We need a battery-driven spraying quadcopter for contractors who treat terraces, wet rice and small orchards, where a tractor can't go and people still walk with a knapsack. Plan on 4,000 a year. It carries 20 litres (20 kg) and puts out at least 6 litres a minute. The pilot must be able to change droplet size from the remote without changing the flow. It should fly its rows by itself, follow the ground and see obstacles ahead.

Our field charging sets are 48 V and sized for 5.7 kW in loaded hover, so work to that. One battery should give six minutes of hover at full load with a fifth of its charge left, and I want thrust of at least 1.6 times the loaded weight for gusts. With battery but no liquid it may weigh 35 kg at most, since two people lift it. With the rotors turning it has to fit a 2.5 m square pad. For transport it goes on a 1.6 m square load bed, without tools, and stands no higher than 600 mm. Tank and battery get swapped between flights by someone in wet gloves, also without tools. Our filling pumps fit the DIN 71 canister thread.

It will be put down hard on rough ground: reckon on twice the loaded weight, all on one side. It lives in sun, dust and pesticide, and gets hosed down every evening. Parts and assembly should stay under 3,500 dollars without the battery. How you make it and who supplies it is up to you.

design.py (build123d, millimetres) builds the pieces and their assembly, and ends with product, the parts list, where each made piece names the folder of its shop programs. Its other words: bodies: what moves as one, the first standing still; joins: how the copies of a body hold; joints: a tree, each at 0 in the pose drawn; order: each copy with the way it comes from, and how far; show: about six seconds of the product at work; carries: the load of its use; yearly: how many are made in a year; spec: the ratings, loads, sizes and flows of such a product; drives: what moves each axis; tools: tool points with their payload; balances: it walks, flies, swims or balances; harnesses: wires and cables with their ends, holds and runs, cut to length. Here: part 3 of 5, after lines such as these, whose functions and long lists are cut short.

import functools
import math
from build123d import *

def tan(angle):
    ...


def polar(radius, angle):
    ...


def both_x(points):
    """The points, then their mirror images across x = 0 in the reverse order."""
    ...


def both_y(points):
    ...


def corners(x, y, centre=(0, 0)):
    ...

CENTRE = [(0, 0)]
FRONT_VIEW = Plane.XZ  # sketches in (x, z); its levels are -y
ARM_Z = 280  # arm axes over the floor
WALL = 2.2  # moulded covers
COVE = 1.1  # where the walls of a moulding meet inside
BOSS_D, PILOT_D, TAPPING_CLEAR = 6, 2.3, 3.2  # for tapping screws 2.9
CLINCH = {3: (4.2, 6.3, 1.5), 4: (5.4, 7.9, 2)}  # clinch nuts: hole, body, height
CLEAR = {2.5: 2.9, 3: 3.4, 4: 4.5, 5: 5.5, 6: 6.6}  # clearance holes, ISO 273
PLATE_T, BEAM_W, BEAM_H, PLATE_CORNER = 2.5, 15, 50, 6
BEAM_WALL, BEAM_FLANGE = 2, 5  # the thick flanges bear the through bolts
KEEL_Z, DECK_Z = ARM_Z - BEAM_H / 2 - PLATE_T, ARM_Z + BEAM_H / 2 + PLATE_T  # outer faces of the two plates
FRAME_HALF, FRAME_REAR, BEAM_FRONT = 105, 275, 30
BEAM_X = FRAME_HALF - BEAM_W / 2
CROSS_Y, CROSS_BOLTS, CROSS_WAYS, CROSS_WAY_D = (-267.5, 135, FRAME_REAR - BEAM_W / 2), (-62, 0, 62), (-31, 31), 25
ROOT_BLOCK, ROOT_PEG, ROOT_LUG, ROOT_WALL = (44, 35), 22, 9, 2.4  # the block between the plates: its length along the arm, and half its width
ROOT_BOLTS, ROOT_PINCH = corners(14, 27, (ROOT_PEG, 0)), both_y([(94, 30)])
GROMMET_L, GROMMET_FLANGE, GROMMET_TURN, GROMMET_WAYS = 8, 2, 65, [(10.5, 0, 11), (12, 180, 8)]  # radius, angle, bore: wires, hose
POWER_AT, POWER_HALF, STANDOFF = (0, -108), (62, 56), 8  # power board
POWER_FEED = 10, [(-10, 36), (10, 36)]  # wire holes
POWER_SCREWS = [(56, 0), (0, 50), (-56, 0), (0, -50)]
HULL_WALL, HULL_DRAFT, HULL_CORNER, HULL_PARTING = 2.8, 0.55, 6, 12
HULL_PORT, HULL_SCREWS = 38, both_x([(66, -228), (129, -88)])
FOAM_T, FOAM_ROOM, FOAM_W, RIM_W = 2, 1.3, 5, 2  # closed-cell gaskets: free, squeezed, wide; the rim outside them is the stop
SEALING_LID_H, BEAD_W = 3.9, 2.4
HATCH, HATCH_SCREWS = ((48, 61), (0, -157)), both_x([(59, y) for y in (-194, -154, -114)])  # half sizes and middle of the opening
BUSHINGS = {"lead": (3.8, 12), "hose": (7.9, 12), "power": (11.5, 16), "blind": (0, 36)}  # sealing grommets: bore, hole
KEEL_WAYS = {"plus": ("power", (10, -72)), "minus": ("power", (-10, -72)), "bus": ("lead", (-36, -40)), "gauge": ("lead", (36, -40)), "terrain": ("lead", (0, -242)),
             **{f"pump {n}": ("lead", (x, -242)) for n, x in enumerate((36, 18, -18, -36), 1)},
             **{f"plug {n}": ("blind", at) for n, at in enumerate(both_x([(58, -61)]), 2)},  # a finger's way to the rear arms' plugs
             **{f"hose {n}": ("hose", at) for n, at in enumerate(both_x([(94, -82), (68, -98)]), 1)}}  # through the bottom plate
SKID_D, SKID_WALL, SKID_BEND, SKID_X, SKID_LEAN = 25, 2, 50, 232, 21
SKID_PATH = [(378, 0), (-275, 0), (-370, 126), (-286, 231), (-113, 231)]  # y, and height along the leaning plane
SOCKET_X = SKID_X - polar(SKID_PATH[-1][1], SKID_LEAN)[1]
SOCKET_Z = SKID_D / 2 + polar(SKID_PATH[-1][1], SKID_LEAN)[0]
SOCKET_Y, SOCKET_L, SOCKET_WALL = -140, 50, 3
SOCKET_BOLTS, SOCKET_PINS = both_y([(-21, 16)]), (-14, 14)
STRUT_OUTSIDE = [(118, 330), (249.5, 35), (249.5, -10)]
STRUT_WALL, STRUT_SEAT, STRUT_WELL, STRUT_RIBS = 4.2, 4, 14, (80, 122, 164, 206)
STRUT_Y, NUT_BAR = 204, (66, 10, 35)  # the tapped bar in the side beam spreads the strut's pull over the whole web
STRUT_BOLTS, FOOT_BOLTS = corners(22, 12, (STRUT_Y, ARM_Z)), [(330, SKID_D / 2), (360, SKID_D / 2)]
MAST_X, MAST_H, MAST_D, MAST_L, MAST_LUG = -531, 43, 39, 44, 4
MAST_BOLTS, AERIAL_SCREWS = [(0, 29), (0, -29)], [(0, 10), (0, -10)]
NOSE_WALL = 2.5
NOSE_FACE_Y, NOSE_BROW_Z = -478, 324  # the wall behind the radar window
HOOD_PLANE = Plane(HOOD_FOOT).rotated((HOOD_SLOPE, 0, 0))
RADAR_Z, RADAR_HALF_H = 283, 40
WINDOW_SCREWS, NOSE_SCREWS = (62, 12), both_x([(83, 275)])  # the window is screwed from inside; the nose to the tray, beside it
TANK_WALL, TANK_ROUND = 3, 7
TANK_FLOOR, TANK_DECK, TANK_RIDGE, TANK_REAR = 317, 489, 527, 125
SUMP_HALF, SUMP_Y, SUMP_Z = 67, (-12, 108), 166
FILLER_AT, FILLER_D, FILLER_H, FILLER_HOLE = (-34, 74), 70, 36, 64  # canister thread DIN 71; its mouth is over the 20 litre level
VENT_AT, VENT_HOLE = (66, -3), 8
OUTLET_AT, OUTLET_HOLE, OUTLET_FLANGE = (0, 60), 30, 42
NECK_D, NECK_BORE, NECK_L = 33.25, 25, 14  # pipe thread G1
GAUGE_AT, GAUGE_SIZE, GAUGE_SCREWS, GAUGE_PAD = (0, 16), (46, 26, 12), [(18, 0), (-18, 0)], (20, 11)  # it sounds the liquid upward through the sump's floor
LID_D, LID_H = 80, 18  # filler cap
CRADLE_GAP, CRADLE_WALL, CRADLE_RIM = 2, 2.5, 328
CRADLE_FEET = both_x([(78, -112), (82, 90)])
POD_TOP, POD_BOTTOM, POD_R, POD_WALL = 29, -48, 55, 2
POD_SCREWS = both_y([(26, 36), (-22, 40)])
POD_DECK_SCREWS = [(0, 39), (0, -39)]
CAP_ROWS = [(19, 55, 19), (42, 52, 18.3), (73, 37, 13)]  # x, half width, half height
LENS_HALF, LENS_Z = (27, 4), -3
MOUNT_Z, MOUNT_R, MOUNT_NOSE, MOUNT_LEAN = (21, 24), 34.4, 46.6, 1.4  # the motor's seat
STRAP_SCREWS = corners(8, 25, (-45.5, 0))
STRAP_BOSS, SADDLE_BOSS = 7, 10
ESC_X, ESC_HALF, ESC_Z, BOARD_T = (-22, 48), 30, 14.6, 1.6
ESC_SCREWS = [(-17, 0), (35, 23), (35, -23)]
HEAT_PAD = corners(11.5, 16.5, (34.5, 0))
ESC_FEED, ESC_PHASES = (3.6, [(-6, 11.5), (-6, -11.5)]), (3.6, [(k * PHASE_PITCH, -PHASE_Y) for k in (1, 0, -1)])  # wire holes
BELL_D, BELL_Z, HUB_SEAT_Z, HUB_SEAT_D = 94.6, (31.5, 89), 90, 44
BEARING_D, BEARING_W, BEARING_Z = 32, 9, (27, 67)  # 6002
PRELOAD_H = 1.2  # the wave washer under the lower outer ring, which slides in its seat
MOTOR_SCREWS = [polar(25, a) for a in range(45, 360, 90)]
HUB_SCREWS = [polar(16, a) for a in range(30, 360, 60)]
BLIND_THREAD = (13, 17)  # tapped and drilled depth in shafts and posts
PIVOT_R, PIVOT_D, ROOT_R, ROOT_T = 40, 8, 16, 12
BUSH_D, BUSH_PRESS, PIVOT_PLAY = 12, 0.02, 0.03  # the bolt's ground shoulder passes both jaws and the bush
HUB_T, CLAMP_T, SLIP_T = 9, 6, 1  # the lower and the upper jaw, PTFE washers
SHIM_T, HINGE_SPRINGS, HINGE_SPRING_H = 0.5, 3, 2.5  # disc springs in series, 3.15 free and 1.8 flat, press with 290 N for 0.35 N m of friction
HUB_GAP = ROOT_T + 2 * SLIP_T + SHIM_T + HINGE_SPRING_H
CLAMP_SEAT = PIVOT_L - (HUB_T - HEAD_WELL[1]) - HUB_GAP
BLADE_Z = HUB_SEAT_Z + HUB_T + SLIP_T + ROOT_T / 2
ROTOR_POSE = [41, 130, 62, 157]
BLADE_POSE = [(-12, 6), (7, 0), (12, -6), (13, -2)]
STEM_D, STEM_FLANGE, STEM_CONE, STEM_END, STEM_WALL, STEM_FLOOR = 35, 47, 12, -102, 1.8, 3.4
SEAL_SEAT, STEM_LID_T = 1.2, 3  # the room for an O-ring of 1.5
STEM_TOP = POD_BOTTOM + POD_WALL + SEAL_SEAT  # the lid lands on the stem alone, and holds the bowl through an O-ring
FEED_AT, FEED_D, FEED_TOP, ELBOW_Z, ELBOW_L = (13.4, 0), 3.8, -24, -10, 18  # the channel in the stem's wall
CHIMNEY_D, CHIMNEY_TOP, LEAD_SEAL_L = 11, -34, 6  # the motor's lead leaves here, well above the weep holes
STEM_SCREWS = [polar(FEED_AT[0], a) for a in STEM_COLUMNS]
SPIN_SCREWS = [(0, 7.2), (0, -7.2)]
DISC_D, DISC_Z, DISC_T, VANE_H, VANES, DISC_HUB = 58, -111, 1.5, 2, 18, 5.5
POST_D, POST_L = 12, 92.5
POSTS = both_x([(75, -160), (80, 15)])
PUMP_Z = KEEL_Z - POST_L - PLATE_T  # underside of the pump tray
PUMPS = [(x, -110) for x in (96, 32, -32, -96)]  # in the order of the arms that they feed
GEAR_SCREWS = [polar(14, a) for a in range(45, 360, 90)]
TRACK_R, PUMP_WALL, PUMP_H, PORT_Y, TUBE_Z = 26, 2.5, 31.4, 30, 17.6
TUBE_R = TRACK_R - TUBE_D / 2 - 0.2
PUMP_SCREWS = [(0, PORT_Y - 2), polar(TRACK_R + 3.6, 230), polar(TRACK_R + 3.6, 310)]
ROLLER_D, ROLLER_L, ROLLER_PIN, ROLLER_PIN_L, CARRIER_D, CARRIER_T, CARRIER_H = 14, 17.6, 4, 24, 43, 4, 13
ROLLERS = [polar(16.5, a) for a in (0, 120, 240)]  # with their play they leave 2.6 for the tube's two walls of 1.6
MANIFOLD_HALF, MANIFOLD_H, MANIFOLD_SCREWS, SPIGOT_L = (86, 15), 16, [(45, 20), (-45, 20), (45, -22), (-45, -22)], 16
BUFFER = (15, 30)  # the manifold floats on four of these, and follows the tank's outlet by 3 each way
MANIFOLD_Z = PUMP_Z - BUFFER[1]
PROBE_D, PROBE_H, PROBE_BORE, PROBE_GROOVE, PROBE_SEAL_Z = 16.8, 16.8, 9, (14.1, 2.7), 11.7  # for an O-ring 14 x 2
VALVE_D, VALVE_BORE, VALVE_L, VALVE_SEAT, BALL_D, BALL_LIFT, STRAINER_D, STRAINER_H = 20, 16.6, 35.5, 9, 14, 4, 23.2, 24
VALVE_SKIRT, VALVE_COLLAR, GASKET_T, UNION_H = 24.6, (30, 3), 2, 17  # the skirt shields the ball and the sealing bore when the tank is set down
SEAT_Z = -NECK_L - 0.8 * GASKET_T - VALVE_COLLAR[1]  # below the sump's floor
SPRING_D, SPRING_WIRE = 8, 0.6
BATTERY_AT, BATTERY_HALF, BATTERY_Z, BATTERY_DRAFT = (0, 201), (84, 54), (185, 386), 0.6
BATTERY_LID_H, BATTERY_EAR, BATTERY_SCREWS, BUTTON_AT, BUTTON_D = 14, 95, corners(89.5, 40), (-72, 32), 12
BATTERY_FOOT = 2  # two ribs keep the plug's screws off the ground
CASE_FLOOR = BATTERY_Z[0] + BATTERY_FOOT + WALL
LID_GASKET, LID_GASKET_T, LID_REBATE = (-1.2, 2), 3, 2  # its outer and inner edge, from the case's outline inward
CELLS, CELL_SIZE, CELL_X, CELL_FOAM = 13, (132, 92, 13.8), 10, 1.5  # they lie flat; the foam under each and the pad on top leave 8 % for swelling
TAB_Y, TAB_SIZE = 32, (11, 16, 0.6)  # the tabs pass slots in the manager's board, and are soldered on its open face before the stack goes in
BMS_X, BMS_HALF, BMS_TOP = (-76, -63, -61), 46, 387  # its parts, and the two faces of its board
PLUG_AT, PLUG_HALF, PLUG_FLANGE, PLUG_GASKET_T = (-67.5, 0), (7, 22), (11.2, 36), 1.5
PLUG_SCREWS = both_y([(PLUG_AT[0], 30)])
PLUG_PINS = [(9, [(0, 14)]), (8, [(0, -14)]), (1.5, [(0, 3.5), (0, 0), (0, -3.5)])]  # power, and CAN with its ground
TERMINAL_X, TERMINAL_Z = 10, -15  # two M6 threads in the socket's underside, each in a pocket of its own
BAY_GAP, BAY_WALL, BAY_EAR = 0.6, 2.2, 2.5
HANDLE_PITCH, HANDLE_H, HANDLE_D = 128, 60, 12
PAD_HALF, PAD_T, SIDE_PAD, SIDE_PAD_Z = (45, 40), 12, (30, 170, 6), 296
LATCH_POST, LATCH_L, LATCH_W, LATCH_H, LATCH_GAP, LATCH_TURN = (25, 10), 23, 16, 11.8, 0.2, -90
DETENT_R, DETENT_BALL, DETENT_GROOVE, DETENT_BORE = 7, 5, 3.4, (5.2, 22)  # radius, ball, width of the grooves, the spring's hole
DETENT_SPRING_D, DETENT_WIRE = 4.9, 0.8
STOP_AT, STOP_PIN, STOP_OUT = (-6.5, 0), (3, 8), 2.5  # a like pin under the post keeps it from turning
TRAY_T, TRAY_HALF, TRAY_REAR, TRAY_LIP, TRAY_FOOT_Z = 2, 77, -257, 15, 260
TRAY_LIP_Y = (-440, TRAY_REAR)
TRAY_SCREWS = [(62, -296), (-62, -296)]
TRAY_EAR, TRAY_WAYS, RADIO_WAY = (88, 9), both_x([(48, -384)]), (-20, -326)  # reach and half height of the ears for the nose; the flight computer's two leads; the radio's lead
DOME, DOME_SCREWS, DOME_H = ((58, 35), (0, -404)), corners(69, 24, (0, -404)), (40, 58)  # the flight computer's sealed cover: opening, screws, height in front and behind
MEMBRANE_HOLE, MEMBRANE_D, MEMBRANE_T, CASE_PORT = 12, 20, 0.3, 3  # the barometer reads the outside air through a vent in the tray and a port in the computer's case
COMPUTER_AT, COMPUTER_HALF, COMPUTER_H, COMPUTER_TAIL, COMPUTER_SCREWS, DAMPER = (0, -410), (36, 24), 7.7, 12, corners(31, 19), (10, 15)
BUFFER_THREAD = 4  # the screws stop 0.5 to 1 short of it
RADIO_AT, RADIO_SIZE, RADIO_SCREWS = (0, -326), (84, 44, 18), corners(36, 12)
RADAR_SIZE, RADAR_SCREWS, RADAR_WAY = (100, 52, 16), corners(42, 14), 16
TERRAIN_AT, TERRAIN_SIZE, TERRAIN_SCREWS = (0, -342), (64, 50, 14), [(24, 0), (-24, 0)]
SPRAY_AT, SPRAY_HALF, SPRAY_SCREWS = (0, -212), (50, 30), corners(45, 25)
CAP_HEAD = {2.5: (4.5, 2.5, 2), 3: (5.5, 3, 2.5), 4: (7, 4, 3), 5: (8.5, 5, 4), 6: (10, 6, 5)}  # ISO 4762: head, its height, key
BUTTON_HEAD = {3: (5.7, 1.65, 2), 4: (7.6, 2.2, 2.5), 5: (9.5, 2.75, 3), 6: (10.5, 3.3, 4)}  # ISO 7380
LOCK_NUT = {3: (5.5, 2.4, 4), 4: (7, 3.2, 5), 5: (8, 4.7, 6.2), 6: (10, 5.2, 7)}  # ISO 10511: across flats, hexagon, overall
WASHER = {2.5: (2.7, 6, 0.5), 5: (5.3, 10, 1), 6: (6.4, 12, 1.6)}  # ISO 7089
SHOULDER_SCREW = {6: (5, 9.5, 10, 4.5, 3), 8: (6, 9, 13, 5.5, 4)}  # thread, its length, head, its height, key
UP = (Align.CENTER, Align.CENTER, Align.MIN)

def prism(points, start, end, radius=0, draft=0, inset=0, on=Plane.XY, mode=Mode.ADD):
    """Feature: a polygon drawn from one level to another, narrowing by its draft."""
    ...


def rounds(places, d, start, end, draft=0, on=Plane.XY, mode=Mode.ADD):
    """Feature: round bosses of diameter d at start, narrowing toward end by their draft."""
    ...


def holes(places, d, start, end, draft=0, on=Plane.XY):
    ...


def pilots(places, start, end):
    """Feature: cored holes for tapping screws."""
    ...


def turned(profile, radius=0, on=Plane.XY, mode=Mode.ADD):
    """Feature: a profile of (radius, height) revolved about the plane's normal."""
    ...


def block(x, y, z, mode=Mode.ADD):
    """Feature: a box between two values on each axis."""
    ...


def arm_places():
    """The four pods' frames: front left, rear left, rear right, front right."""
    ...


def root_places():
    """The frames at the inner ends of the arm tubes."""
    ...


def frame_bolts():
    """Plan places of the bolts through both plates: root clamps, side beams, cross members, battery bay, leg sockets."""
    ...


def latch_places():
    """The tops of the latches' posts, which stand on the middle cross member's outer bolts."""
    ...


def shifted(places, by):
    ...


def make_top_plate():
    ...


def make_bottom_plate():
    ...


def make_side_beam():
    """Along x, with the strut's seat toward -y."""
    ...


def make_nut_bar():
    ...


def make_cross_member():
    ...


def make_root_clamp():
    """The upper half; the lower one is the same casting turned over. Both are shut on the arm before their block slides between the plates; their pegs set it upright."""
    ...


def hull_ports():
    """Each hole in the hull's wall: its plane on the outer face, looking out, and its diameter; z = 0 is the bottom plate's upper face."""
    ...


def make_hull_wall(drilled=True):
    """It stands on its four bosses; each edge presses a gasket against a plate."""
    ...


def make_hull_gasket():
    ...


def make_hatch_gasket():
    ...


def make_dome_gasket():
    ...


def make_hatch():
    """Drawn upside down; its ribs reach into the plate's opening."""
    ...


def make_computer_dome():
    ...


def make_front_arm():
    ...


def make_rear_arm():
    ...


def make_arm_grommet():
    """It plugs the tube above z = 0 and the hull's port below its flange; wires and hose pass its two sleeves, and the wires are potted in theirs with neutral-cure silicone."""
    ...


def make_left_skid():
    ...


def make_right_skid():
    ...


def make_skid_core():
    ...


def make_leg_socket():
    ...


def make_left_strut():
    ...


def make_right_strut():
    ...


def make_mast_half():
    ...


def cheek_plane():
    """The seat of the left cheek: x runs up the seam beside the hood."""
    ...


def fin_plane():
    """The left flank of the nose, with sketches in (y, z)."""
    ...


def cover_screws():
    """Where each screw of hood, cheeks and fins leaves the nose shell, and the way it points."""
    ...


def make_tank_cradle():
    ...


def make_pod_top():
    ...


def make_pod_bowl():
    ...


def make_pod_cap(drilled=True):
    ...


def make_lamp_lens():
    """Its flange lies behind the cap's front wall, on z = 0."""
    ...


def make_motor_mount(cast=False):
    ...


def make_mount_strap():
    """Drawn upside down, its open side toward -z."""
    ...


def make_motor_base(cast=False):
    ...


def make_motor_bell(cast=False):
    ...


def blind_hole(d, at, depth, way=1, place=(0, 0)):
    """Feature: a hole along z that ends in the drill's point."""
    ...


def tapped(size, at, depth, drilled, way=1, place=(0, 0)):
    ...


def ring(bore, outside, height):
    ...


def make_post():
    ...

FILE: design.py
def ball_z():
    """The valve ball's centre while the manifold's post holds it off its seat."""
    return SUMP_Z + SEAT_Z - VALVE_SEAT / 2 + BALL_D / 2 * math.sqrt(2) + BALL_LIFT


def valve_socket():
    """The room for the manifold's probe in (radius, z), from the seat down to its flared mouth."""
    bore, under = PROBE_D / 2 + 0.1, SEAT_Z - 1.2
    return [(VALVE_SEAT / 2, under), (bore, under), (bore + 0.12, 5 - VALVE_L), (VALVE_SKIRT / 2 - 1.6, -VALVE_L)]


def make_outlet_valve():
    """A cartridge with ball, spring and strainer, which the union nut holds in the tank's neck; z = 0 is the sump's underside."""
    radius, bore, seat, skirt, (collar, thick) = VALVE_D / 2, VALVE_BORE / 2, VALVE_SEAT / 2, VALVE_SKIRT / 2, VALVE_COLLAR
    with BuildPart() as part:
        turned([*valve_socket(), (skirt - 0.2, -VALVE_L), (skirt, SEAT_Z), (collar / 2, SEAT_Z), (collar / 2, SEAT_Z + thick), (radius + 0.2, SEAT_Z + thick), (radius, 0), (radius - 0.1, 3),
                (bore + 0.2, 3), (bore, SEAT_Z + bore - seat), (seat, SEAT_Z)])
    return part.part


def make_outlet_neck():
    bore, spigot = NECK_BORE / 2, OUTLET_HOLE / 2 - 0.2
    with BuildPart() as part:
        turned([(bore, TANK_WALL), (spigot, TANK_WALL), (spigot, 0), (OUTLET_FLANGE / 2, 0), (OUTLET_FLANGE / 2, -2.5), (NECK_D / 2, -2.5), (NECK_D / 2, -NECK_L), (bore, -NECK_L)])
    return part.part


def make_union_nut():
    """The face of its lip lies on z = 0."""
    with BuildPart() as part:
        rounds(CENTRE, NECK_D + 6, -3, UNION_H - 3)
        rounds([polar(NECK_D / 2 + 2.6, a) for a in range(0, 360, 30)], 3.6, -3, UNION_H - 3)
        holes(CENTRE, NECK_D, 0, UNION_H)
        holes(CENTRE, VALVE_SKIRT + 0.4, 0, -3)
    return part.part


def strainer_room():
    with BuildPart() as part:
        turned([(0, -1), (VALVE_D / 2 + 0.05, -1), (VALVE_D / 2, 3.2), (4.8, STRAINER_H - 1.5), (0, STRAINER_H - 1.5)])
    return part.part


def make_strainer():
    with BuildPart() as slot:
        prism(both_y([(4.9, 0.6), (STRAINER_D / 2 + 2, 0.6)]), 4, STRAINER_H + 1, draft=-0.6)
    with BuildPart() as part:
        turned([(0, 0), (STRAINER_D / 2, 0), (STRAINER_D / 2 - 0.1, 3.5), (6.2, STRAINER_H), (0, STRAINER_H)])
        add(strainer_room(), mode=Mode.SUBTRACT)
        with PolarLocations(0, 10):
            add(slot.part, mode=Mode.SUBTRACT)
    return part.part


def spring_seat_z():
    return ball_z() + math.sqrt((BALL_D / 2) ** 2 - (SPRING_D / 2 - SPRING_WIRE) ** 2)


def make_valve_spring():
    return ring(SPRING_D - 2 * SPRING_WIRE, SPRING_D, round(SUMP_Z + STRAINER_H - 1.5 - spring_seat_z(), 2))


def battery_block(top, bottom, inset=0, mode=Mode.ADD):
    """Feature: the battery's tapered outline between two heights, moved in by inset."""
    inset += (BATTERY_Z[1] - top) * tan(BATTERY_DRAFT)
    prism(corners(*BATTERY_HALF), top, bottom, 7 - inset, BATTERY_DRAFT, inset, mode=mode)


def plug_plan():
    return corners(*PLUG_HALF, PLUG_AT)


def make_battery_case():
    bottom, top = BATTERY_Z
    with BuildPart() as part:
        battery_block(top, bottom + BATTERY_FOOT)
        prism(corners(BATTERY_EAR, BATTERY_HALF[1] + 2.8), top, top - LID_REBATE - 1.8, 7, 1)
        rounds(BATTERY_SCREWS, BOSS_D + 0.4, top - 1, top - 11, 1)
        for y in (-44, 44):
            prism(corners(76, 1, (0, y)), bottom + BATTERY_FOOT, bottom, draft=3)
        battery_block(top, CASE_FLOOR, WALL, Mode.SUBTRACT)
        fillet(part.edges().filter_by_position(Axis.Z, CASE_FLOOR - 0.1, CASE_FLOOR + 0.1), COVE - 0.2)
        prism(corners(*BATTERY_HALF), top, top - LID_REBATE, 7 - LID_GASKET[0], inset=LID_GASKET[0] - 0.2, mode=Mode.SUBTRACT)
        pilots(BATTERY_SCREWS, top, top - 9)
        prism(plug_plan(), bottom, CASE_FLOOR, 2, inset=-0.3, mode=Mode.SUBTRACT)
        holes(PLUG_SCREWS, CLEAR[3], bottom, CASE_FLOOR)
    return part.part


def make_lid_gasket():
    with BuildPart() as part:
        for inset, mode in zip(LID_GASKET, (Mode.ADD, Mode.SUBTRACT)):
            prism(corners(*BATTERY_HALF), 0, LID_GASKET_T, 7 - inset, inset=inset, mode=mode)
    return part.part


def make_plug_gasket():
    with BuildPart() as part:
        prism(corners(*PLUG_FLANGE, PLUG_AT), 0, PLUG_GASKET_T, 3)
        prism(plug_plan(), 0, PLUG_GASKET_T, 2, mode=Mode.SUBTRACT)
        holes(PLUG_SCREWS, CLEAR[3], 0, PLUG_GASKET_T)
    return part.part


def handle_screws():
    return both_x([(HANDLE_PITCH / 2, 0)])

def make_battery_lid():
    """Its inner wall presses on the gasket all round; the screws stand outside it."""
    plan, roof = corners(BATTERY_EAR, BATTERY_HALF[1] + 0.7), BATTERY_LID_H - WALL
    with BuildPart() as room:
        prism(corners(*BATTERY_HALF), 0, roof, 5.5, 2, WALL - 0.7)
        for side in (1, -1):
            prism(both_y([(side * (BATTERY_HALF[0] + 0.7), BATTERY_HALF[1] - 2.5), (side * (BATTERY_EAR - WALL), BATTERY_HALF[1] - 2.5)]), 0, roof, 3.5, 2)
        fillet(room.edges().group_by(Axis.Z)[-1], COVE)
        for side in (1, -1):
            prism(corners(0.7, BATTERY_HALF[1], (side * (HANDLE_PITCH / 2 - 9), 0)), roof - 6, roof, draft=-1, mode=Mode.SUBTRACT)  # ribs beside the handle's feet
        holes(BATTERY_SCREWS, 7.4, 0, BATTERY_LID_H, -1)
    with BuildPart() as part:
        prism(plan, 0, BATTERY_LID_H, 7, 2)
        fillet(part.edges().group_by(Axis.Z)[-1], 1.5)
        add(room.part, mode=Mode.SUBTRACT)
        holes(BATTERY_SCREWS, TAPPING_CLEAR, BATTERY_LID_H, 0, -0.6)
        holes(handle_screws(), CLEAR[5], roof, BATTERY_LID_H)
        holes([BUTTON_AT], BUTTON_D + 0.3, roof, BATTERY_LID_H)
    return part.part


def make_battery_handle():
    with BuildPart() as part:
        with BuildLine(FRONT_VIEW):
            FilletPolyline(both_x([(HANDLE_PITCH / 2, 0), (HANDLE_PITCH / 2, HANDLE_H - HANDLE_D / 2)]), radius=16)
        with BuildSketch(), Locations(handle_screws()[0]):
            Circle(HANDLE_D / 2)
        sweep()
        holes(handle_screws(), 5, 0, 12)
    return part.part


def make_cell():
    length, wide, thick = CELL_SIZE
    with BuildPart() as part:
        prism(corners(wide / 2, thick / 2), -length / 2, length / 2, 2, on=Plane.YZ)
        with Locations(*both_y([(-(length + TAB_SIZE[0]) / 2, TAB_Y)])):
            Box(*TAB_SIZE)
    return part.part


def cell_levels():
    return [CASE_FLOOR + (i + 1) * (CELL_SIZE[2] + CELL_FOAM) - CELL_SIZE[2] / 2 for i in range(CELLS)]


def plug_seat_z():
    return CASE_FLOOR + 0.8 * PLUG_GASKET_T


def make_battery_manager():
    (parts, face, back), seat = BMS_X, plug_seat_z()
    with BuildPart() as part:
        block((face, back), (-BMS_HALF, BMS_HALF), (seat, BMS_TOP))
        block((parts, face), (-19, 19), (seat, BMS_TOP - 2))
        prism(corners(*PLUG_FLANGE, PLUG_AT), seat, seat + 5.5, 3)
        prism(plug_plan(), BATTERY_Z[0], seat, 2)
        with Locations(*both_y([(face, TAB_Y, z) for z in cell_levels()])):
            Box(TAB_SIZE[0], TAB_SIZE[1] + 0.1, TAB_SIZE[2] + 0.1, mode=Mode.SUBTRACT)
        for d, places in PLUG_PINS:
            holes(shifted(places, PLUG_AT), d, BATTERY_Z[0], BATTERY_Z[0] + 14)
        holes(PLUG_SCREWS, 3, seat, seat + 5.1)
    return part.part


def make_cell_pad():
    with BuildPart() as part:
        prism(corners(*PAD_HALF), 0, PAD_T, 5)
    return part.part


def foam_sheet(size):
    with BuildPart() as part:
        Box(*size, align=UP)
    return part.part


def make_power_button():
    with BuildPart() as part:
        turned([(0, -12), (BUTTON_D / 2, -12), (BUTTON_D / 2, 0), (7.5, 0), (7, 1.5), (4.5, 1.5), (4.5, 2.5), (0, 2.5)])
    return part.part


def make_button_nut():
    with BuildPart() as part:
        prism([polar(14 / math.sqrt(3), a) for a in range(0, 360, 60)], 0, 2.5)
        holes(CENTRE, BUTTON_D, 0, 2.5)
    return part.part


def make_battery_bay():
    floor, top = BATTERY_Z[0], DECK_Z + BAY_EAR
    ears = shifted(frame_bolts()["bay"], (0, -BATTERY_AT[1]))
    with BuildPart() as part:
        battery_block(top, floor - BAY_WALL, -BAY_GAP - BAY_WALL)
        for x, y in ears:
            prism(corners(12, 9, (x - math.copysign(5, x), y)), DECK_Z, top, 4)
        battery_block(top, floor, -BAY_GAP, Mode.SUBTRACT)
        fillet(part.edges().filter_by_position(Axis.Z, floor - 0.1, floor + 0.1), COVE)
        fillet(part.edges().group_by(Axis.Z)[0], COVE + BAY_WALL)
        holes(ears, CLEAR[5], DECK_Z, top)
        prism(plug_plan(), floor, floor - BAY_WALL, 2, inset=-0.3, mode=Mode.SUBTRACT)
        for x in (-16, 44):  # drains
            prism(corners(22, 36, (x, 0)), floor, floor - BAY_WALL, 6, mode=Mode.SUBTRACT)
        rounds(PLUG_SCREWS, BOSS_D + 0.4, floor - 1, floor - 9, 1)
        pilots(PLUG_SCREWS, floor - 9, floor - 1.4)
    return part.part


def terminals():
    return shifted(both_x([(TERMINAL_X, 0)]), PLUG_AT)


def make_battery_socket():
    """Its face on z = 0; the contact pins stand up, and the leads' lugs leave its front."""
    with BuildPart() as part:
        prism(plug_plan(), -4, 0, 2)
        prism(corners(2 * TERMINAL_X + 1, PLUG_HALF[1], PLUG_AT), TERMINAL_Z - 13, -4, 2)
        prism(corners(6, PLUG_FLANGE[1], PLUG_AT), -12, -9, 3)
        for d, places in PLUG_PINS:
            rounds(shifted(places, PLUG_AT), d, 0, 13)
        for x, y in terminals():
            prism(corners(TERMINAL_X - 1, 25, (x, y - 15)), TERMINAL_Z - 13, TERMINAL_Z, 3, mode=Mode.SUBTRACT)
        holes(terminals(), 6, TERMINAL_Z, TERMINAL_Z + 9)
        holes(PLUG_SCREWS, TAPPING_CLEAR, -12, -9)
    return part.part


def make_latch():
    """Shut, its nose points to +y."""
    half, reach = LATCH_W / 2, STOP_PIN[0] / 2
    with BuildPart() as sweep_room:
        block((-LATCH_W, reach), (-LATCH_W, reach), (0, STOP_OUT))
        holes(CENTRE, -2 * (STOP_AT[0] + reach) - 0.6, 0, STOP_OUT)
    with BuildPart() as part:
        prism(both_x([(half, -half), (half, LATCH_L)]), 0, LATCH_H, half - 0.5, 1)
        prism([(LATCH_L - 4, 0), (LATCH_L, 0), (LATCH_L, 1)], -half, half, on=Plane.YZ, mode=Mode.SUBTRACT)  # lead-in
        prism(both_x([(half - 2.8, 5.2), (half - 2.8, LATCH_L - 7), (2, LATCH_L - 3)]), LATCH_H, 3.2, 1.2, 1, mode=Mode.SUBTRACT)
        add(sweep_room.part, mode=Mode.SUBTRACT)  # the stop pin's quarter turn
        for turn in (0, -LATCH_TURN):  # the detent's grooves
            prism(both_x([(DETENT_GROOVE / 2, 0), (0, DETENT_GROOVE / 2)]), DETENT_R - 2.2, DETENT_R + 2.2, on=Plane.YZ.rotated((0, 0, turn)), mode=Mode.SUBTRACT)
        holes(CENTRE, 6.45, 0, LATCH_H, 0.6)
    return part.part


def make_latch_post():
    (pin, length), (bore, depth) = STOP_PIN, DETENT_BORE
    with BuildPart() as part:
        Box(*LATCH_POST, POST_L, align=UP)
        for end, inward in ((0, 1), (POST_L, -1)):
            tapped(5, end, *BLIND_THREAD, inward)
            blind_hole(pin - 0.02, end, length - STOP_OUT + 2, inward, STOP_AT)
        blind_hole(bore, POST_L, depth, -1, (DETENT_R, 0))
    return part.part


def detent_z():
    """The ball's centre while it lies in a groove, from the post's top."""
    return LATCH_GAP - math.sqrt(DETENT_BALL**2 - DETENT_GROOVE**2) / 2


def detent_spring_z():
    return -DETENT_BORE[1], round(detent_z() - math.sqrt((DETENT_BALL / 2) ** 2 - (DETENT_SPRING_D / 2 - DETENT_WIRE) ** 2), 2)


def make_detent_spring():
    low, high = detent_spring_z()
    return ring(DETENT_SPRING_D - 2 * DETENT_WIRE, DETENT_SPRING_D, high - low)


def tray_holes():
    """Holes by diameter in the tray's deck, in (x, y), and in its front flange, in (x, z)."""
    deck = [(CLEAR[5], [(x, CROSS_Y[0]) for x in CROSS_BOLTS]), (CLEAR[4], TRAY_SCREWS), (CLEAR[3], shifted(COMPUTER_SCREWS, COMPUTER_AT) + shifted(RADIO_SCREWS, RADIO_AT)),
            (CLINCH[3][0], DOME_SCREWS), (BUSHINGS["lead"][1], [*TRAY_WAYS, RADIO_WAY]), (MEMBRANE_HOLE, [COMPUTER_AT])]
    front = [(CLINCH[3][0], NOSE_SCREWS), (8, corners(*WINDOW_SCREWS, (0, RADAR_Z))), (CLEAR[3], shifted(RADAR_SCREWS, (0, RADAR_Z))), (RADAR_WAY, [(0, RADAR_Z)])]
    return deck, front


def make_avionics_tray():
    face, top = NOSE_FACE_Y + NOSE_WALL, DECK_Z + TRAY_T
    deck, front = tray_holes()
    with BuildPart() as part:
        with BuildSketch(Plane.YZ) as section:
            Polygon((face, TRAY_FOOT_Z), (face + TRAY_T, TRAY_FOOT_Z), (face + TRAY_T, DECK_Z), (TRAY_REAR, DECK_Z), (TRAY_REAR, top), (face, top), align=None)
            fillet(section.vertices().sort_by_distance((face, top))[0], 2 * TRAY_T)
            fillet(section.vertices().sort_by_distance((face + TRAY_T, DECK_Z))[0], TRAY_T)
        extrude(amount=TRAY_HALF, both=True)
        prism(corners(*TRAY_EAR, (0, NOSE_SCREWS[0][1])), -face, -face - TRAY_T, on=FRONT_VIEW)
        inner, outer = TRAY_HALF + 2 * TRAY_T, TRAY_HALF + 3 * TRAY_T
        with BuildSketch(FRONT_VIEW.offset(-TRAY_LIP_Y[1])) as lips:
            Polygon((TRAY_HALF, DECK_Z), (outer, DECK_Z), (outer, DECK_Z + TRAY_LIP), (inner, DECK_Z + TRAY_LIP), (inner, top), (TRAY_HALF, top), align=None)
            fillet(lips.vertices().sort_by_distance((outer, DECK_Z))[0], 2 * TRAY_T)
            fillet(lips.vertices().sort_by_distance((inner, top))[0], TRAY_T)
            mirror(about=Plane.YZ)
        extrude(amount=TRAY_LIP_Y[1] - TRAY_LIP_Y[0])
        for d, places in deck:
            holes(places, d, DECK_Z, top)
        for d, places in front:
            holes(places, d, -face, -face - TRAY_T, on=FRONT_VIEW)
    return part.part


def make_computer_case():
    """One of two like halves that close on the flight computer's board; open at z = 0."""
    with BuildPart() as room:
        prism(corners(*COMPUTER_HALF), 0, COMPUTER_H - 1.8, 3, 3.5, 1.8)
        holes(COMPUTER_SCREWS, 7.6, 0, COMPUTER_H, -3.5)
    with BuildPart() as part:
        prism(corners(*COMPUTER_HALF), 0, COMPUTER_H, 5, 2)
        for x in range(-20, 21, 8):
            prism(corners(1, COMPUTER_HALF[1] - 4, (x, 0)), COMPUTER_H, COMPUTER_H + 2.5, 0.8, 4)
        add(room.part, mode=Mode.SUBTRACT)
        holes(COMPUTER_SCREWS, CLEAR[3], COMPUTER_H, 0, -2)
        holes(CENTRE, CASE_PORT, COMPUTER_H, 0, -7)
    return part.part


def board_layouts():
    """Outline, mounting holes and holes for heavy wires of each board, with its parts toward +z."""
    (x0, x1), (half_x, half_y) = ESC_X, COMPUTER_HALF
    px, py = POWER_HALF
    return {"motor": (both_y([(x0, ESC_HALF), (x1 - 7, ESC_HALF), (x1, ESC_HALF - 12)]), ESC_SCREWS, [ESC_FEED, ESC_PHASES]),
            "power": (both_x([(px - 28, -py), (px, 35 - py), (px, py - 35), (px - 28, py)]), POWER_SCREWS, [POWER_FEED]),
            "flight": (both_x([(half_x, -half_y), (half_x, half_y + COMPUTER_TAIL)]), COMPUTER_SCREWS, []),
            "spray": (corners(*SPRAY_HALF), SPRAY_SCREWS, [])}


def board(name):
    plan, screws, wires = board_layouts()[name]
    with BuildPart() as part:
        prism(plan, 0, BOARD_T)
        for d, places in [(3.2, screws), *wires]:
            holes(places, d, 0, BOARD_T)
    return part.part


def make_motor_controller():
    return board("motor")


def make_power_board():
    return board("power")


def make_flight_computer():
    return board("flight")


def make_spray_board():
    return board("spray")


def make_heat_pad():
    with BuildPart() as part:
        prism(HEAT_PAD, 0, 1, 2)
    return part.part


def module(size, screws):
    """A bought electronic unit that stands on z = 0, with M3 threads underneath."""
    with BuildPart() as part:
        prism(corners(size[0] / 2, size[1] / 2), 0, size[2], 4)
        chamfer(part.edges().group_by(Axis.Z)[-1], 1.5)
        holes(screws, 3, 0, 7.5)
    return part.part


def barbed_stem(hole):
    """In (radius, z) up to the tank's face: tight in its hole, with a barb behind the wall."""
    radius, behind = hole / 2, -TANK_WALL - 0.4
    return [(radius - 0.3, behind - 3), (radius + 0.45, behind), (radius + 0.05, behind), (radius + 0.05, 0)]


def make_tank_vent():
    with BuildPart() as part:
        turned([(1.5, -7), *barbed_stem(VENT_HOLE), (7.5, 0), (7.5, 14), (6, 17), (0, 17), (0, 14), (1.5, 14)])
        holes([(0, 12)], 2, -8, 8, on=Plane.YZ)
    return part.part


def make_dome_vent():
    with BuildPart() as part:
        rounds(CENTRE, MEMBRANE_D, 0, MEMBRANE_T)
    return part.part


def make_gauge_pad():
    with BuildPart() as part:
        rounds(CENTRE, GAUGE_PAD[0], 0, GAUGE_PAD[1])
    return part.part


def key_socket(key, top, depth):
    prism([polar(key / math.sqrt(3), a) for a in range(0, 360, 60)], top, top - depth, mode=Mode.SUBTRACT)


def cap_screw(size, length):
    head, high, key = CAP_HEAD[size]
    with BuildPart() as part:
        turned([(0, -length), (size / 2, -length), (size / 2, 0), (head / 2, 0), (head / 2, 0.9 * high), (0.45 * head, high), (0, high)])
        key_socket(key, high, 0.55 * high)
    return part.part


def button_screw(size, length):
    head, high, key = BUTTON_HEAD[size]
    with BuildPart() as part:
        turned([(0, -length), (size / 2, -length), (size / 2, 0), (head / 2, 0), (0.46 * head, 0.4 * high), (0.24 * head, high), (0, high)])
        key_socket(key, high, 0.6 * high)
    return part.part


def tapping_screw(length):
    with BuildPart() as part:
        turned([(0, -length), (0.3, -length), (1.45, 2.3 - length), (1.45, 0), (2.75, 0), (2.75, 1.4), (1.8, 2.4), (0, 2.4)])
        block((-1.4, 1.4), (-0.3, 0.3), (1.1, 2.4), Mode.SUBTRACT)
        block((-0.3, 0.3), (-1.4, 1.4), (1.1, 2.4), Mode.SUBTRACT)
    return part.part


def lock_nut(size):
    flats, hexagon, high = LOCK_NUT[size]
    with BuildPart() as part:
        prism([polar(flats / math.sqrt(3), a) for a in range(0, 360, 60)], 0, hexagon)
        rounds(CENTRE, 0.92 * flats, hexagon, high)
        holes(CENTRE, size, 0, high)
    return part.part


def shoulder_screw(d, length):
    (thread, threaded, head, high, key), shank = SHOULDER_SCREW[d], (d - PIVOT_PLAY) / 2
    with BuildPart() as part:
        turned([(0, -threaded), (thread / 2, -threaded), (thread / 2, 0), (shank, 0), (shank, length), (head / 2, length), (head / 2, length + high - 0.5), (head / 2 - 0.5, length + high), (0, length + high)])
        key_socket(key, length + high, 0.6 * high)
    return part.part


def clinch_nut(size):
    shank, body, high = CLINCH[size]
    with BuildPart() as part:
        turned([(size / 2, -0.9), (shank / 2, -0.9), (shank / 2, 0), (body / 2, 0), (body / 2, high), (size / 2, high)])
    return part.part


def o_ring(bore, cord):
    with BuildPart() as part:
        Torus((bore + cord) / 2, cord / 2)
    return part.part


def wave_washer(bore, outside, thick, high):
    """Three waves, at their working height."""
    swing = (high - thick) / 2
    waves = [Edge.make_spline([(*polar(d / 2, a), swing + polar(swing, 3 * a)[0]) for a in range(0, 360, 10)], periodic=True) for d in (bore, outside)]
    with BuildPart() as part:
        extrude(Face.make_surface_from_curves(*waves), amount=thick, dir=(0, 0, 1))
    return part.part


def make_hinge_spring():
    """Three discs DIN 2093 B 16 in series, about their middle, at their free height."""
    thick, free = 0.6, 1.05
    with BuildPart() as part:
        for i in range(HINGE_SPRINGS):
            middle, way_up, half = (i - (HINGE_SPRINGS - 1) / 2) * (free - 0.02), (-1) ** i, free / 2
            turned([(r, middle + way_up * z) for r, z in [(4.1, half - thick), (8, -half), (8, thick - half), (4.1, half)]])
    return part.part


def ball(d):
    with BuildPart() as part:
        Sphere(d / 2)
    return part.part


def make_skid_plug():
    bore = SKID_D / 2 - SKID_WALL
    with BuildPart() as part:
        turned([(0, 0), (bore - 2, 0), (bore - 2, -11), (bore - 0.6, -11), (bore + 0.35, -9), (bore + 0.35, 0), (SKID_D / 2 - 0.2, 0), (SKID_D / 2 - 2, 4), (0, 4)])
    return part.part


def rubber_buffer(d, high, size):
    with BuildPart() as part:
        rounds(CENTRE, d, 0, high)
        holes(CENTRE, size, 0, BUFFER_THREAD)
        holes(CENTRE, size, high, high - BUFFER_THREAD)
    return part.part


def dowel(d, length):
    with BuildPart() as part:
        rounds(CENTRE, d, 0, length)
        chamfer(part.edges().filter_by(GeomType.CIRCLE), 0.4)
    return part.part


OVER = Rot(180, 0, 0)
ARMS = range(4)


def mirrored(plane):
    """Where the other hand of a piece that lies on this plane goes."""
    origin, x, z = (Vector(-v.X, v.Y, v.Z) for v in (plane.origin, plane.x_dir, plane.z_dir))
    return Plane(origin, -x, z).location


def standing(places, z):
    return [Pos(x, y, z) for x, y in places]


def hanging(places, z):
    return [Pos(x, y, z) * OVER for x, y in places]


def facing(at, way):
    return Plane(at, z_dir=way).location


def hub_place(k):
    return Location(arm_places()[k].position, (0, 0, ROTOR_POSE[k]))


def pivot_place(k, blade):
    return hub_place(k) * Rot(0, 0, 180 * blade) * Pos(PIVOT_R, 0, BLADE_Z)


def grommet_place(k):
    """Its wide sleeve lies above and to one side."""
    return root_places()[k] * Plane.YZ.location * Rot(0, 0, 90 + GROMMET_TURN * (-1) ** k)


def pump_place(k):
    return Location((*PUMPS[k], PUMP_Z), (0, 180, 0))


def board_place(name, k=0):
    return {"motor": arm_places()[k] * Pos(0, 0, ESC_Z) * OVER, "power": Location((*POWER_AT, DECK_Z - STANDOFF), (0, 180, 0)),
            "flight": Pos(*COMPUTER_AT, DECK_Z + TRAY_T + DAMPER[1] + COMPUTER_H), "spray": Location((*SPRAY_AT, DECK_Z - STANDOFF), (0, 180, 0))}[name]


PLACES = {}  # for each piece, its copies as (use, place)


def put(piece, use, places, frame=Location()):
    PLACES.setdefault(piece, []).extend((use, frame * place) for place in (places if isinstance(places, list) else [places]))


def bolt_frame(use, places, over=0):
    put("Screw M5x65", use, standing(places, DECK_Z + over))
    put("Lock nut M5", use, hanging(places, KEEL_Z))


def place_frame():
    bolts = frame_bolts()
    put("Bottom plate", "frame", Pos(0, 0, KEEL_Z))
    put("Top plate", "frame", Pos(0, 0, DECK_Z - PLATE_T))
    for side, beam in ((1, Location((BEAM_X, 0, ARM_Z), (0, 0, 90))), (-1, Location((-BEAM_X, 0, ARM_Z), (0, 0, 90)) * OVER)):
        put("Side beam", side, beam)
        put("Nut bar", side, Pos(STRUT_Y, (NUT_BAR[1] - BEAM_W) / 2 + BEAM_WALL), beam)
    put("Cross member", "frame", standing([(0, y) for y in CROSS_Y], ARM_Z))
    bolt_frame("frame", bolts["beam"] + [(0, CROSS_Y[1]), *bolts["cross"][-3:]])
    bolt_frame("arm", bolts["root"])
    bolt_frame("leg", bolts["leg"])
    bolt_frame("tray", bolts["cross"][:3], TRAY_T)
    put("Washer M5", "bay", standing(bolts["bay"], DECK_Z + BAY_EAR))
    put("Screw M5x70", "bay", standing(bolts["bay"], DECK_Z + BAY_EAR + WASHER[5][2]))
    put("Lock nut M5", "bay", hanging(bolts["bay"], KEEL_Z))
    put("Post", "pumps", standing(POSTS, KEEL_Z - POST_L))
    put("Screw M5x12", "post", standing(POSTS, KEEL_Z + PLATE_T))
    for latch, top in latch_places().items():
        put("Latch post", latch, Pos(0, 0, -POST_L), top)
        put("Stop pin", latch, [Pos(*STOP_AT, STOP_OUT - STOP_PIN[1]), Pos(*STOP_AT, -POST_L - STOP_OUT)], top)
        put("Screw M5x65", "latch", hanging(CENTRE, KEEL_Z - DECK_Z - POST_L), top)
        put("Detent spring", latch, Pos(DETENT_R, 0, detent_spring_z()[0]), top)
        put("Detent ball", latch, Pos(DETENT_R, 0, detent_z()), top)
        put("Latch", latch, Pos(0, 0, LATCH_GAP), top)
        put("Latch screw", latch, top)
    put("Tank cradle", "cradle", Location())
    put("Button screw M4x8", "cradle", standing(CRADLE_FEET, DECK_Z + CRADLE_WALL))
    put("Clinch nut M4", "deck", hanging(CRADLE_FEET + TRAY_SCREWS, DECK_Z - PLATE_T))


def place_hull():
    floor = KEEL_Z + PLATE_T
    put("Hull wall", "hull", Pos(0, 0, floor))
    put("Hull gasket", "hull", [Pos(0, 0, floor), Pos(0, 0, floor + BEAM_H - FOAM_T)])
    put("Tapping screw 2.9x9.5", "hull", hanging(HULL_SCREWS, KEEL_Z))
    for use, (kind, at) in KEEL_WAYS.items():
        put(f"{kind.title()} grommet", use, Pos(*at, KEEL_Z + PLATE_T / 2))
    for use, (plane, _) in zip(("radar", "flight"), hull_ports()[-2:]):
        put("Lead grommet", use, plane.offset(-HULL_WALL / 2).location, Pos(0, 0, floor))
    put("Clinch nut M3", "hatch", standing(HATCH_SCREWS, floor))
    put("Hatch gasket", "hatch", Pos(0, 0, KEEL_Z - FOAM_T))
    put("Hatch", "hatch", Location((0, 0, KEEL_Z), (0, 180, 0)))
    put("Button screw M3x8", "hatch", hanging(HATCH_SCREWS, KEEL_Z - SEALING_LID_H))


def place_gear():
    for side, hand in ((1, "Left"), (-1, "Right")):
        out, back, half = (side, 0, 0), (-side, 0, 0), SKID_D / 2 + SOCKET_WALL
        cos, sin = polar(1, SKID_LEAN)
        socket = Pos(side * SOCKET_X, SOCKET_Y)
        put(f"{hand} skid", side, Plane((side * SKID_X, 0, SKID_D / 2), (0, 1, 0), (cos, 0, side * sin)).location)
        put(f"{hand} strut", side, Location())
        put("Skid plug", side, facing((side * SKID_X, SKID_PATH[0][0], SKID_D / 2), (0, 1, 0)))
        put("Leg socket", side, Location((0, 0, SOCKET_Z), (0, 0, 90 - 90 * side)), socket)
        put("Screw M5x40", side, [facing((side * half, y, SOCKET_Z), out) for y in SOCKET_PINS], socket)
        put("Lock nut M5", side, [facing((-side * half, y, SOCKET_Z), back) for y in SOCKET_PINS], socket)
        put("Skid core", side, Pos(side * SKID_X, 0, SKID_D / 2))
        put("Washer M5", side, [facing((side * STRUT_OUTSIDE[-1][0], y, z), out) for y, z in FOOT_BOLTS])
        put("Screw M5x40", side, [facing((side * (STRUT_OUTSIDE[-1][0] + WASHER[5][2]), y, z), out) for y, z in FOOT_BOLTS])
        put("Lock nut M5", side, [facing((side * (SKID_X - SKID_D / 2), y, z), back) for y, z in FOOT_BOLTS])
        put("Washer M6", side, [facing((side * (FRAME_HALF + STRUT_SEAT), y, z), out) for y, z in STRUT_BOLTS])
        put("Screw M6x16", side, [facing((side * (FRAME_HALF + STRUT_SEAT + WASHER[6][2]), y, z), out) for y, z in STRUT_BOLTS])


def place_arm(k):
    pod, root, floor = arm_places()[k], root_places()[k], STEM_END + STEM_FLOOR
    put("Rear arm" if k in (1, 2) else "Front arm", k, root)
    put("Root clamp", k, [root * OVER, root])
    put("Screw M5x25", k, standing(ROOT_PINCH, ROOT_LUG), root)
    put("Lock nut M5", ("pinch", k), hanging(ROOT_PINCH, -ROOT_LUG), root)
    for piece in ("Motor mount", "Pod top", "Pod bowl", "Pod cap", "Motor base", "Stator", "Atomizer stem", "Atomizer lid", "Atomizer shaft"):
        put(piece, k, pod)
    for piece in ("Motor bell", "Magnet ring", "Motor shaft"):
        put(piece, k, hub_place(k))
    put("Arm grommet", k, grommet_place(k))
    put("Mount strap", k, OVER, pod)
    put("Screw M4x16", k, hanging(STRAP_SCREWS, -STRAP_BOSS), pod)
    put("Button screw M3x8", ("deck", k), standing(POD_DECK_SCREWS, POD_TOP), pod)
    put("Screw M5x12", ("motor", k), hanging(MOTOR_SCREWS, MOUNT_Z[0]), pod)
    put("Bearing outer ring", k, [Pos(0, 0, z) for z in BEARING_Z], pod)
    put("Bearing inner ring", k, [Pos(0, 0, z) for z in BEARING_Z], pod)
    put("Shaft sleeve", k, Pos(0, 0, BEARING_Z[0] + BEARING_W), pod)
    put("Wave washer", k, Pos(0, 0, BEARING_Z[0] - PRELOAD_H), pod)
    put("Shaft washer", k, hanging(CENTRE, BEARING_Z[0]), pod)
    put("Button screw M6x12", k, hanging(CENTRE, BEARING_Z[0] - 1.6), pod)
    put("Motor controller", k, board_place("motor", k))
    put("Heat pad", k, Pos(0, 0, ESC_Z), pod)
    put("Button screw M3x8", ("controller", k), hanging(ESC_SCREWS, ESC_Z - BOARD_T), pod)
    put("Lamp lens", k, Plane.YZ.offset(CAP_ROWS[-1][0] - POD_WALL).location * Pos(0, LENS_Z), pod)
    put("Tapping screw 2.9x13", ("pod", k), hanging(POD_SCREWS, -3), pod)
    put("Atomizer motor", k, Pos(0, 0, floor), pod)
    put("Lip seal", k, Pos(0, 0, floor - 2), pod)
    put("Sealing washer", k, hanging(SPIN_SCREWS, STEM_END), pod)
    put("Screw M2.5x8", k, hanging(SPIN_SCREWS, STEM_END - WASHER[2.5][2]), pod)
    put("Feed seal", k, Pos(*FEED_AT, STEM_TOP + SEAL_SEAT / 2), pod)
    put("Stem seal", k, Pos(0, 0, STEM_TOP - SEAL_SEAT / 2), pod)
    put("Lead seal", k, Pos(0, 0, CHIMNEY_TOP - LEAD_SEAL_L), pod)
    put("Tapping screw 2.9x13", ("stem", k), standing(STEM_SCREWS, STEM_TOP + STEM_LID_T), pod)
    put("Hose elbow", k, Pos(*FEED_AT, FEED_TOP), pod)
    put("Spray disc", k, Pos(0, 0, DISC_Z), pod)
    put("Disc cover", k, Pos(0, 0, DISC_Z + DISC_T + VANE_H), pod)
    put("Lock nut M3", k, hanging(CENTRE, DISC_Z), pod)
    if k in (1, 2):
        for antenna, mast in (("RTK antenna", pod * Pos(MAST_X, 0)), ("Radio antenna", pod * Pos(MAST_X, 0) * OVER)):
            put("Mast half", (antenna, k), mast)
            put(antenna, (antenna, k), Pos(0, 0, MAST_H), mast)
            put("Button screw M3x8", (antenna, k), hanging(AERIAL_SCREWS, MAST_H - 2.5), mast)
        put("Screw M4x16", ("mast", k), standing(MAST_BOLTS, MAST_LUG), pod * Pos(MAST_X, 0))
        put("Lock nut M4", ("mast", k), hanging(MAST_BOLTS, -MAST_LUG), pod * Pos(MAST_X, 0))


def place_propeller(k):
    hub, lower = hub_place(k), HUB_SEAT_Z + HUB_T
    seat = lower + HUB_GAP + CLAMP_SEAT
    put("Propeller hub", k, Pos(0, 0, HUB_SEAT_Z), hub)
    put("Hub clamp", k, Pos(0, 0, lower + HUB_GAP), hub)
    put("Screw M4x40", k, standing(HUB_SCREWS, seat), hub)
    for blade in (0, 1):
        pivot = pivot_place(k, blade)
        put("CCW blade" if k % 2 else "CW blade", k, Rot(0, 0, BLADE_POSE[k][blade]), pivot)
        put("Blade bush", k, Pos(0, 0, -ROOT_T / 2), pivot)
        put("Slip washer", ("lower", k), Pos(0, 0, lower - BLADE_Z), pivot)
        put("Slip washer", ("upper", k), Pos(0, 0, ROOT_T / 2), pivot)
        put("Hinge shim", k, Pos(0, 0, ROOT_T / 2 + SLIP_T), pivot)
        put("Hinge spring", k, Pos(0, 0, ROOT_T / 2 + SLIP_T + SHIM_T + HINGE_SPRING_H / 2), pivot)
        put("Blade bolt", k, hanging(CENTRE, seat - BLADE_Z), pivot)
        put("Washer M6", ("pivot", k), Pos(0, 0, seat - BLADE_Z), pivot)
        put("Lock nut M6", k, Pos(0, 0, seat - BLADE_Z + WASHER[6][2]), pivot)

def place_pumps():
    put("Pump tray", "pumps", Pos(0, 0, PUMP_Z))
    put("Screw M5x12", "pumps", hanging(POSTS, PUMP_Z))
    for k in ARMS:
        pump = pump_place(k)
        put("Pump motor", k, Pos(0, 0, -PLATE_T), pump)
        put("Pump shaft", k, Pos(0, 0, -PLATE_T), pump)
        put("Pump head", k, pump)
        put("Button screw M3x10", k, standing(GEAR_SCREWS, PUMP_WALL), pump)
        put("Roller carrier", k, [Pos(0, 0, TUBE_Z - CARRIER_H), Pos(0, 0, TUBE_Z + CARRIER_H) * OVER], pump)
        put("Roller pin", k, standing(ROLLERS, TUBE_Z - ROLLER_PIN_L / 2), pump)
        put("Pump roller", k, standing(ROLLERS, TUBE_Z), pump)
        put("Pump tube", k, Pos(0, 0, TUBE_Z), pump)
        put("Tube fitting", k, [facing((x, PORT_Y, TUBE_Z), (0, 1, 0)) for x in (TUBE_R, -TUBE_R)], pump)
        put("Pump cover", k, Pos(0, 0, PUMP_H), pump)
        put("Tapping screw 2.9x9.5", ("pump", k), standing(PUMP_SCREWS, PUMP_H + WALL), pump)
    manifold, gauge = Pos(*OUTLET_AT, MANIFOLD_Z), Pos(*GAUGE_AT, PUMP_Z)
    put("Manifold", "manifold", manifold)
    put("Manifold lid", "manifold", manifold)
    put("Outlet seal", "manifold", Pos(0, 0, PROBE_SEAL_Z), manifold)
    put("Buffer", "manifold", standing(MANIFOLD_SCREWS, 0), manifold)
    put("Button screw M4x6", "manifold", hanging(MANIFOLD_SCREWS, -PUMP_WALL), manifold)
    put("Button screw M4x6", "pumps", standing(MANIFOLD_SCREWS, BUFFER[1] + PLATE_T), manifold)
    put("Level sensor", "gauge", OVER, gauge)
    put("Gauge pad", "gauge", gauge)
    put("Button screw M3x8", "gauge", standing(GAUGE_SCREWS, PLATE_T), gauge)


def place_tank():
    put("Tank", "tank", Location())
    put("Filler neck", "tank", Pos(*FILLER_AT, TANK_DECK))
    put("Filler cap", "tank", Pos(*FILLER_AT, TANK_DECK + FILLER_H + 2.5 - LID_H))
    put("Tank vent", "tank", Pos(*VENT_AT, TANK_RIDGE))
    put("Outlet neck", "tank", Pos(*OUTLET_AT, SUMP_Z))
    put("Outlet gasket", "tank", Pos(*OUTLET_AT, SUMP_Z + SEAT_Z + VALVE_COLLAR[1]))
    put("Union nut", "tank", Pos(*OUTLET_AT, SUMP_Z + SEAT_Z))
    put("Outlet valve", "tank", Pos(*OUTLET_AT, SUMP_Z))
    put("Strainer", "tank", Pos(*OUTLET_AT, SUMP_Z))
    put("Valve spring", "tank", Pos(*OUTLET_AT, spring_seat_z()))
    put("Valve ball", "ball", Pos(*OUTLET_AT, ball_z()))


def place_battery():
    bay, (floor, rim), (length, wide, thick) = Pos(*BATTERY_AT), BATTERY_Z, CELL_SIZE
    roof = rim + BATTERY_LID_H - WALL
    put("Battery bay", "bay", bay)
    put("Battery socket", "bay", Pos(0, 0, floor), bay)
    put("Tapping screw 2.9x9.5", "bay", hanging(PLUG_SCREWS, floor - 12), bay)
    put("Battery case", "battery", bay)
    put("Battery manager", "battery", bay)
    put("Plug gasket", "battery", Pos(0, 0, CASE_FLOOR), bay)
    put("Button screw M3x8", "battery", hanging(PLUG_SCREWS, floor + BATTERY_FOOT), bay)
    put("Cell", "battery", [Pos(CELL_X, 0, z) * Rot(180 * i, 0, 0) for i, z in enumerate(cell_levels())], bay)  # every other one is turned over, for the series links
    put("Cell foam", "battery", [Pos(CELL_X, 0, z - thick / 2 - CELL_FOAM) for z in cell_levels()], bay)
    for x, y, turn in [(CELL_X + length / 2, 0, 0), (CELL_X, wide / 2, 90), (CELL_X, -wide / 2, 270), (BMS_X[2], 0, 0), (BMS_X[0], 0, 180)]:
        put("Side pad", "battery", Location((x, y, SIDE_PAD_Z), (0, 0, turn)) * Plane.YZ.location, bay)
    put("Cell pad", "battery", Pos(0, 0, roof - PAD_T), bay)
    put("Lid gasket", "battery", Pos(0, 0, rim - LID_REBATE), bay)
    put("Battery lid", "battery", Pos(0, 0, rim), bay)
    put("Battery handle", "battery", Pos(0, 0, roof + WALL), bay)
    put("Sealing washer M5", "battery", hanging(handle_screws(), roof), bay)
    put("Button screw M5x12", "battery", hanging(handle_screws(), roof - WASHER[5][2]), bay)
    put("Power button", "battery", Pos(*BUTTON_AT, roof + WALL), bay)
    put("Button nut", "battery", hanging([BUTTON_AT], roof), bay)
    put("Tapping screw 2.9x22", "battery", standing(BATTERY_SCREWS, roof + WALL), bay)


def place_nose():
    deck, face, ahead, astern = DECK_Z + TRAY_T, NOSE_FACE_Y + NOSE_WALL, (0, -1, 0), (0, 1, 0)
    for piece, name, screws in (("Power board", "power", POWER_SCREWS), ("Spray board", "spray", SPRAY_SCREWS)):
        put(piece, name, board_place(name))
        put("Standoff", name, standing(screws, -STANDOFF), board_place(name))
        put("Button screw M3x8", name, standing(screws, BOARD_T), board_place(name))
    put("Terrain radar", "terrain", hanging([TERRAIN_AT], KEEL_Z))
    put("Button screw M3x8", "terrain", standing(shifted(TERRAIN_SCREWS, TERRAIN_AT), KEEL_Z + PLATE_T))
    put("Avionics tray", "tray", Location())
    put("Button screw M4x8", "tray", standing(TRAY_SCREWS, deck))
    put("Flight computer", "computer", board_place("flight"))
    put("Computer case", "computer", [OVER, Pos(0, 0, BOARD_T)], board_place("flight"))
    put("Screw M3x20", "computer", standing(COMPUTER_SCREWS, BOARD_T + COMPUTER_H), board_place("flight"))
    put("Damper", "computer", standing(shifted(COMPUTER_SCREWS, COMPUTER_AT), deck))
    put("Button screw M3x5", "computer", hanging(shifted(COMPUTER_SCREWS, COMPUTER_AT), DECK_Z))
    put("Tray grommet", "dome", standing(TRAY_WAYS, DECK_Z + TRAY_T / 2))
    put("Clinch nut M3", "dome", hanging(DOME_SCREWS, DECK_Z))
    put("Dome vent", "dome", hanging([COMPUTER_AT], DECK_Z))
    put("Dome gasket", "dome", Pos(0, 0, deck))
    put("Computer dome", "dome", Pos(0, 0, deck))
    put("Button screw M3x8", "dome", standing(DOME_SCREWS, deck + SEALING_LID_H))
    put("Radio", "radio", Pos(*RADIO_AT, deck))
    put("Button screw M3x8", "radio", hanging(shifted(RADIO_SCREWS, RADIO_AT), DECK_Z))
    put("Forward radar", "radar", Location((0, face, RADAR_Z), (90, 0, 0)))
    put("Button screw M3x8", "radar", [facing((x, face + TRAY_T, RADAR_Z + z), astern) for x, z in RADAR_SCREWS])
    put("Nose shell", "nose", Location())
    put("Hood", "nose", HOOD_PLANE.location)
    for cover, plane in (("cheek", cheek_plane()), ("fin", fin_plane())):
        put(f"Left {cover}", "nose", plane.location)
        put(f"Right {cover}", "nose", mirrored(plane))
    for cover, (at, way) in zip(["Hood"] * 4 + [cover for cover in COVERS[1:] for _ in (0, 1)], cover_screws()):
        put("Tapping screw 2.9x9.5", cover, facing(at - way * NOSE_WALL, -way))
    put("Radar window", "window", Location((0, NOSE_FACE_Y, RADAR_Z), (90, 0, 0)))
    put("Tapping screw 2.9x9.5", "window", [facing((x, face, z), astern) for x, z in corners(*WINDOW_SCREWS, (0, RADAR_Z))])
    put("Button screw M3x8", "nose", [facing((x, NOSE_FACE_Y, z), ahead) for x, z in NOSE_SCREWS])
    put("Clinch nut M3", "nose", [facing((x, face + TRAY_T, z), astern) for x, z in NOSE_SCREWS])


COVERS = ["Hood", "Left cheek", "Right cheek", "Left fin", "Right fin"]
place_frame()
place_hull()
place_gear()
for arm in ARMS:
    place_arm(arm)
    place_propeller(arm)
place_pumps()
place_tank()
place_battery()
place_nose()


def placed(piece, shape):
    return [place * shape for _, place in PLACES[piece]]


if __name__ == "__main__":
    assembly = Compound(children=[
        *placed("Bottom plate", make_bottom_plate()),  # Bottom plate
        *placed("Top plate", make_top_plate()),  # Top plate
        *placed("Side beam", make_side_beam()),  # Side beam
        *placed("Nut bar", make_nut_bar()),  # Nut bar
        *placed("Cross member", make_cross_member()),  # Cross member
        *placed("Root clamp", make_root_clamp()),  # Root clamp
        *placed("Hull wall", make_hull_wall()),  # Hull wall
        *placed("Hull gasket", make_hull_gasket()),  # Hull gasket
        *placed("Hatch", make_hatch()),  # Hatch
        *placed("Hatch gasket", make_hatch_gasket()),  # Hatch gasket
        *placed("Computer dome", make_computer_dome()),  # Computer dome
        *placed("Dome gasket", make_dome_gasket()),  # Dome gasket
        *placed("Post", make_post()),  # Post
        *placed("Latch", make_latch()),  # Latch
        *placed("Latch post", make_latch_post()),  # Latch post
        *placed("Detent spring", make_detent_spring()),  # Detent spring
        *placed("Tank cradle", make_tank_cradle()),  # Tank cradle
        *placed("Left skid", make_left_skid()),  # Left skid
        *placed("Right skid", make_right_skid()),  # Right skid
        *placed("Skid core", make_skid_core()),  # Skid core
        *placed("Leg socket", make_leg_socket()),  # Leg socket
        *placed("Left strut", make_left_strut()),  # Left strut
        *placed("Right strut", make_right_strut()),  # Right strut
        *placed("Front arm", make_front_arm()),  # Front arm
        *placed("Rear arm", make_rear_arm()),  # Rear arm
        *placed("Arm grommet", make_arm_grommet()),  # Arm grommet
        *placed("Mast half", make_mast_half()),  # Mast half
        *placed("Motor mount", make_motor_mount()),  # Motor mount
        *placed("Mount strap", make_mount_strap()),  # Mount strap
        *placed("Pod top", make_pod_top()),  # Pod top
        *placed("Pod bowl", make_pod_bowl()),  # Pod bowl
        *placed("Pod cap", make_pod_cap()),  # Pod cap
        *placed("Lamp lens", make_lamp_lens()),  # Lamp lens
        *placed("Motor base", make_motor_base()),  # Motor base
        *placed("Motor bell", make_motor_bell()),  # Motor bell
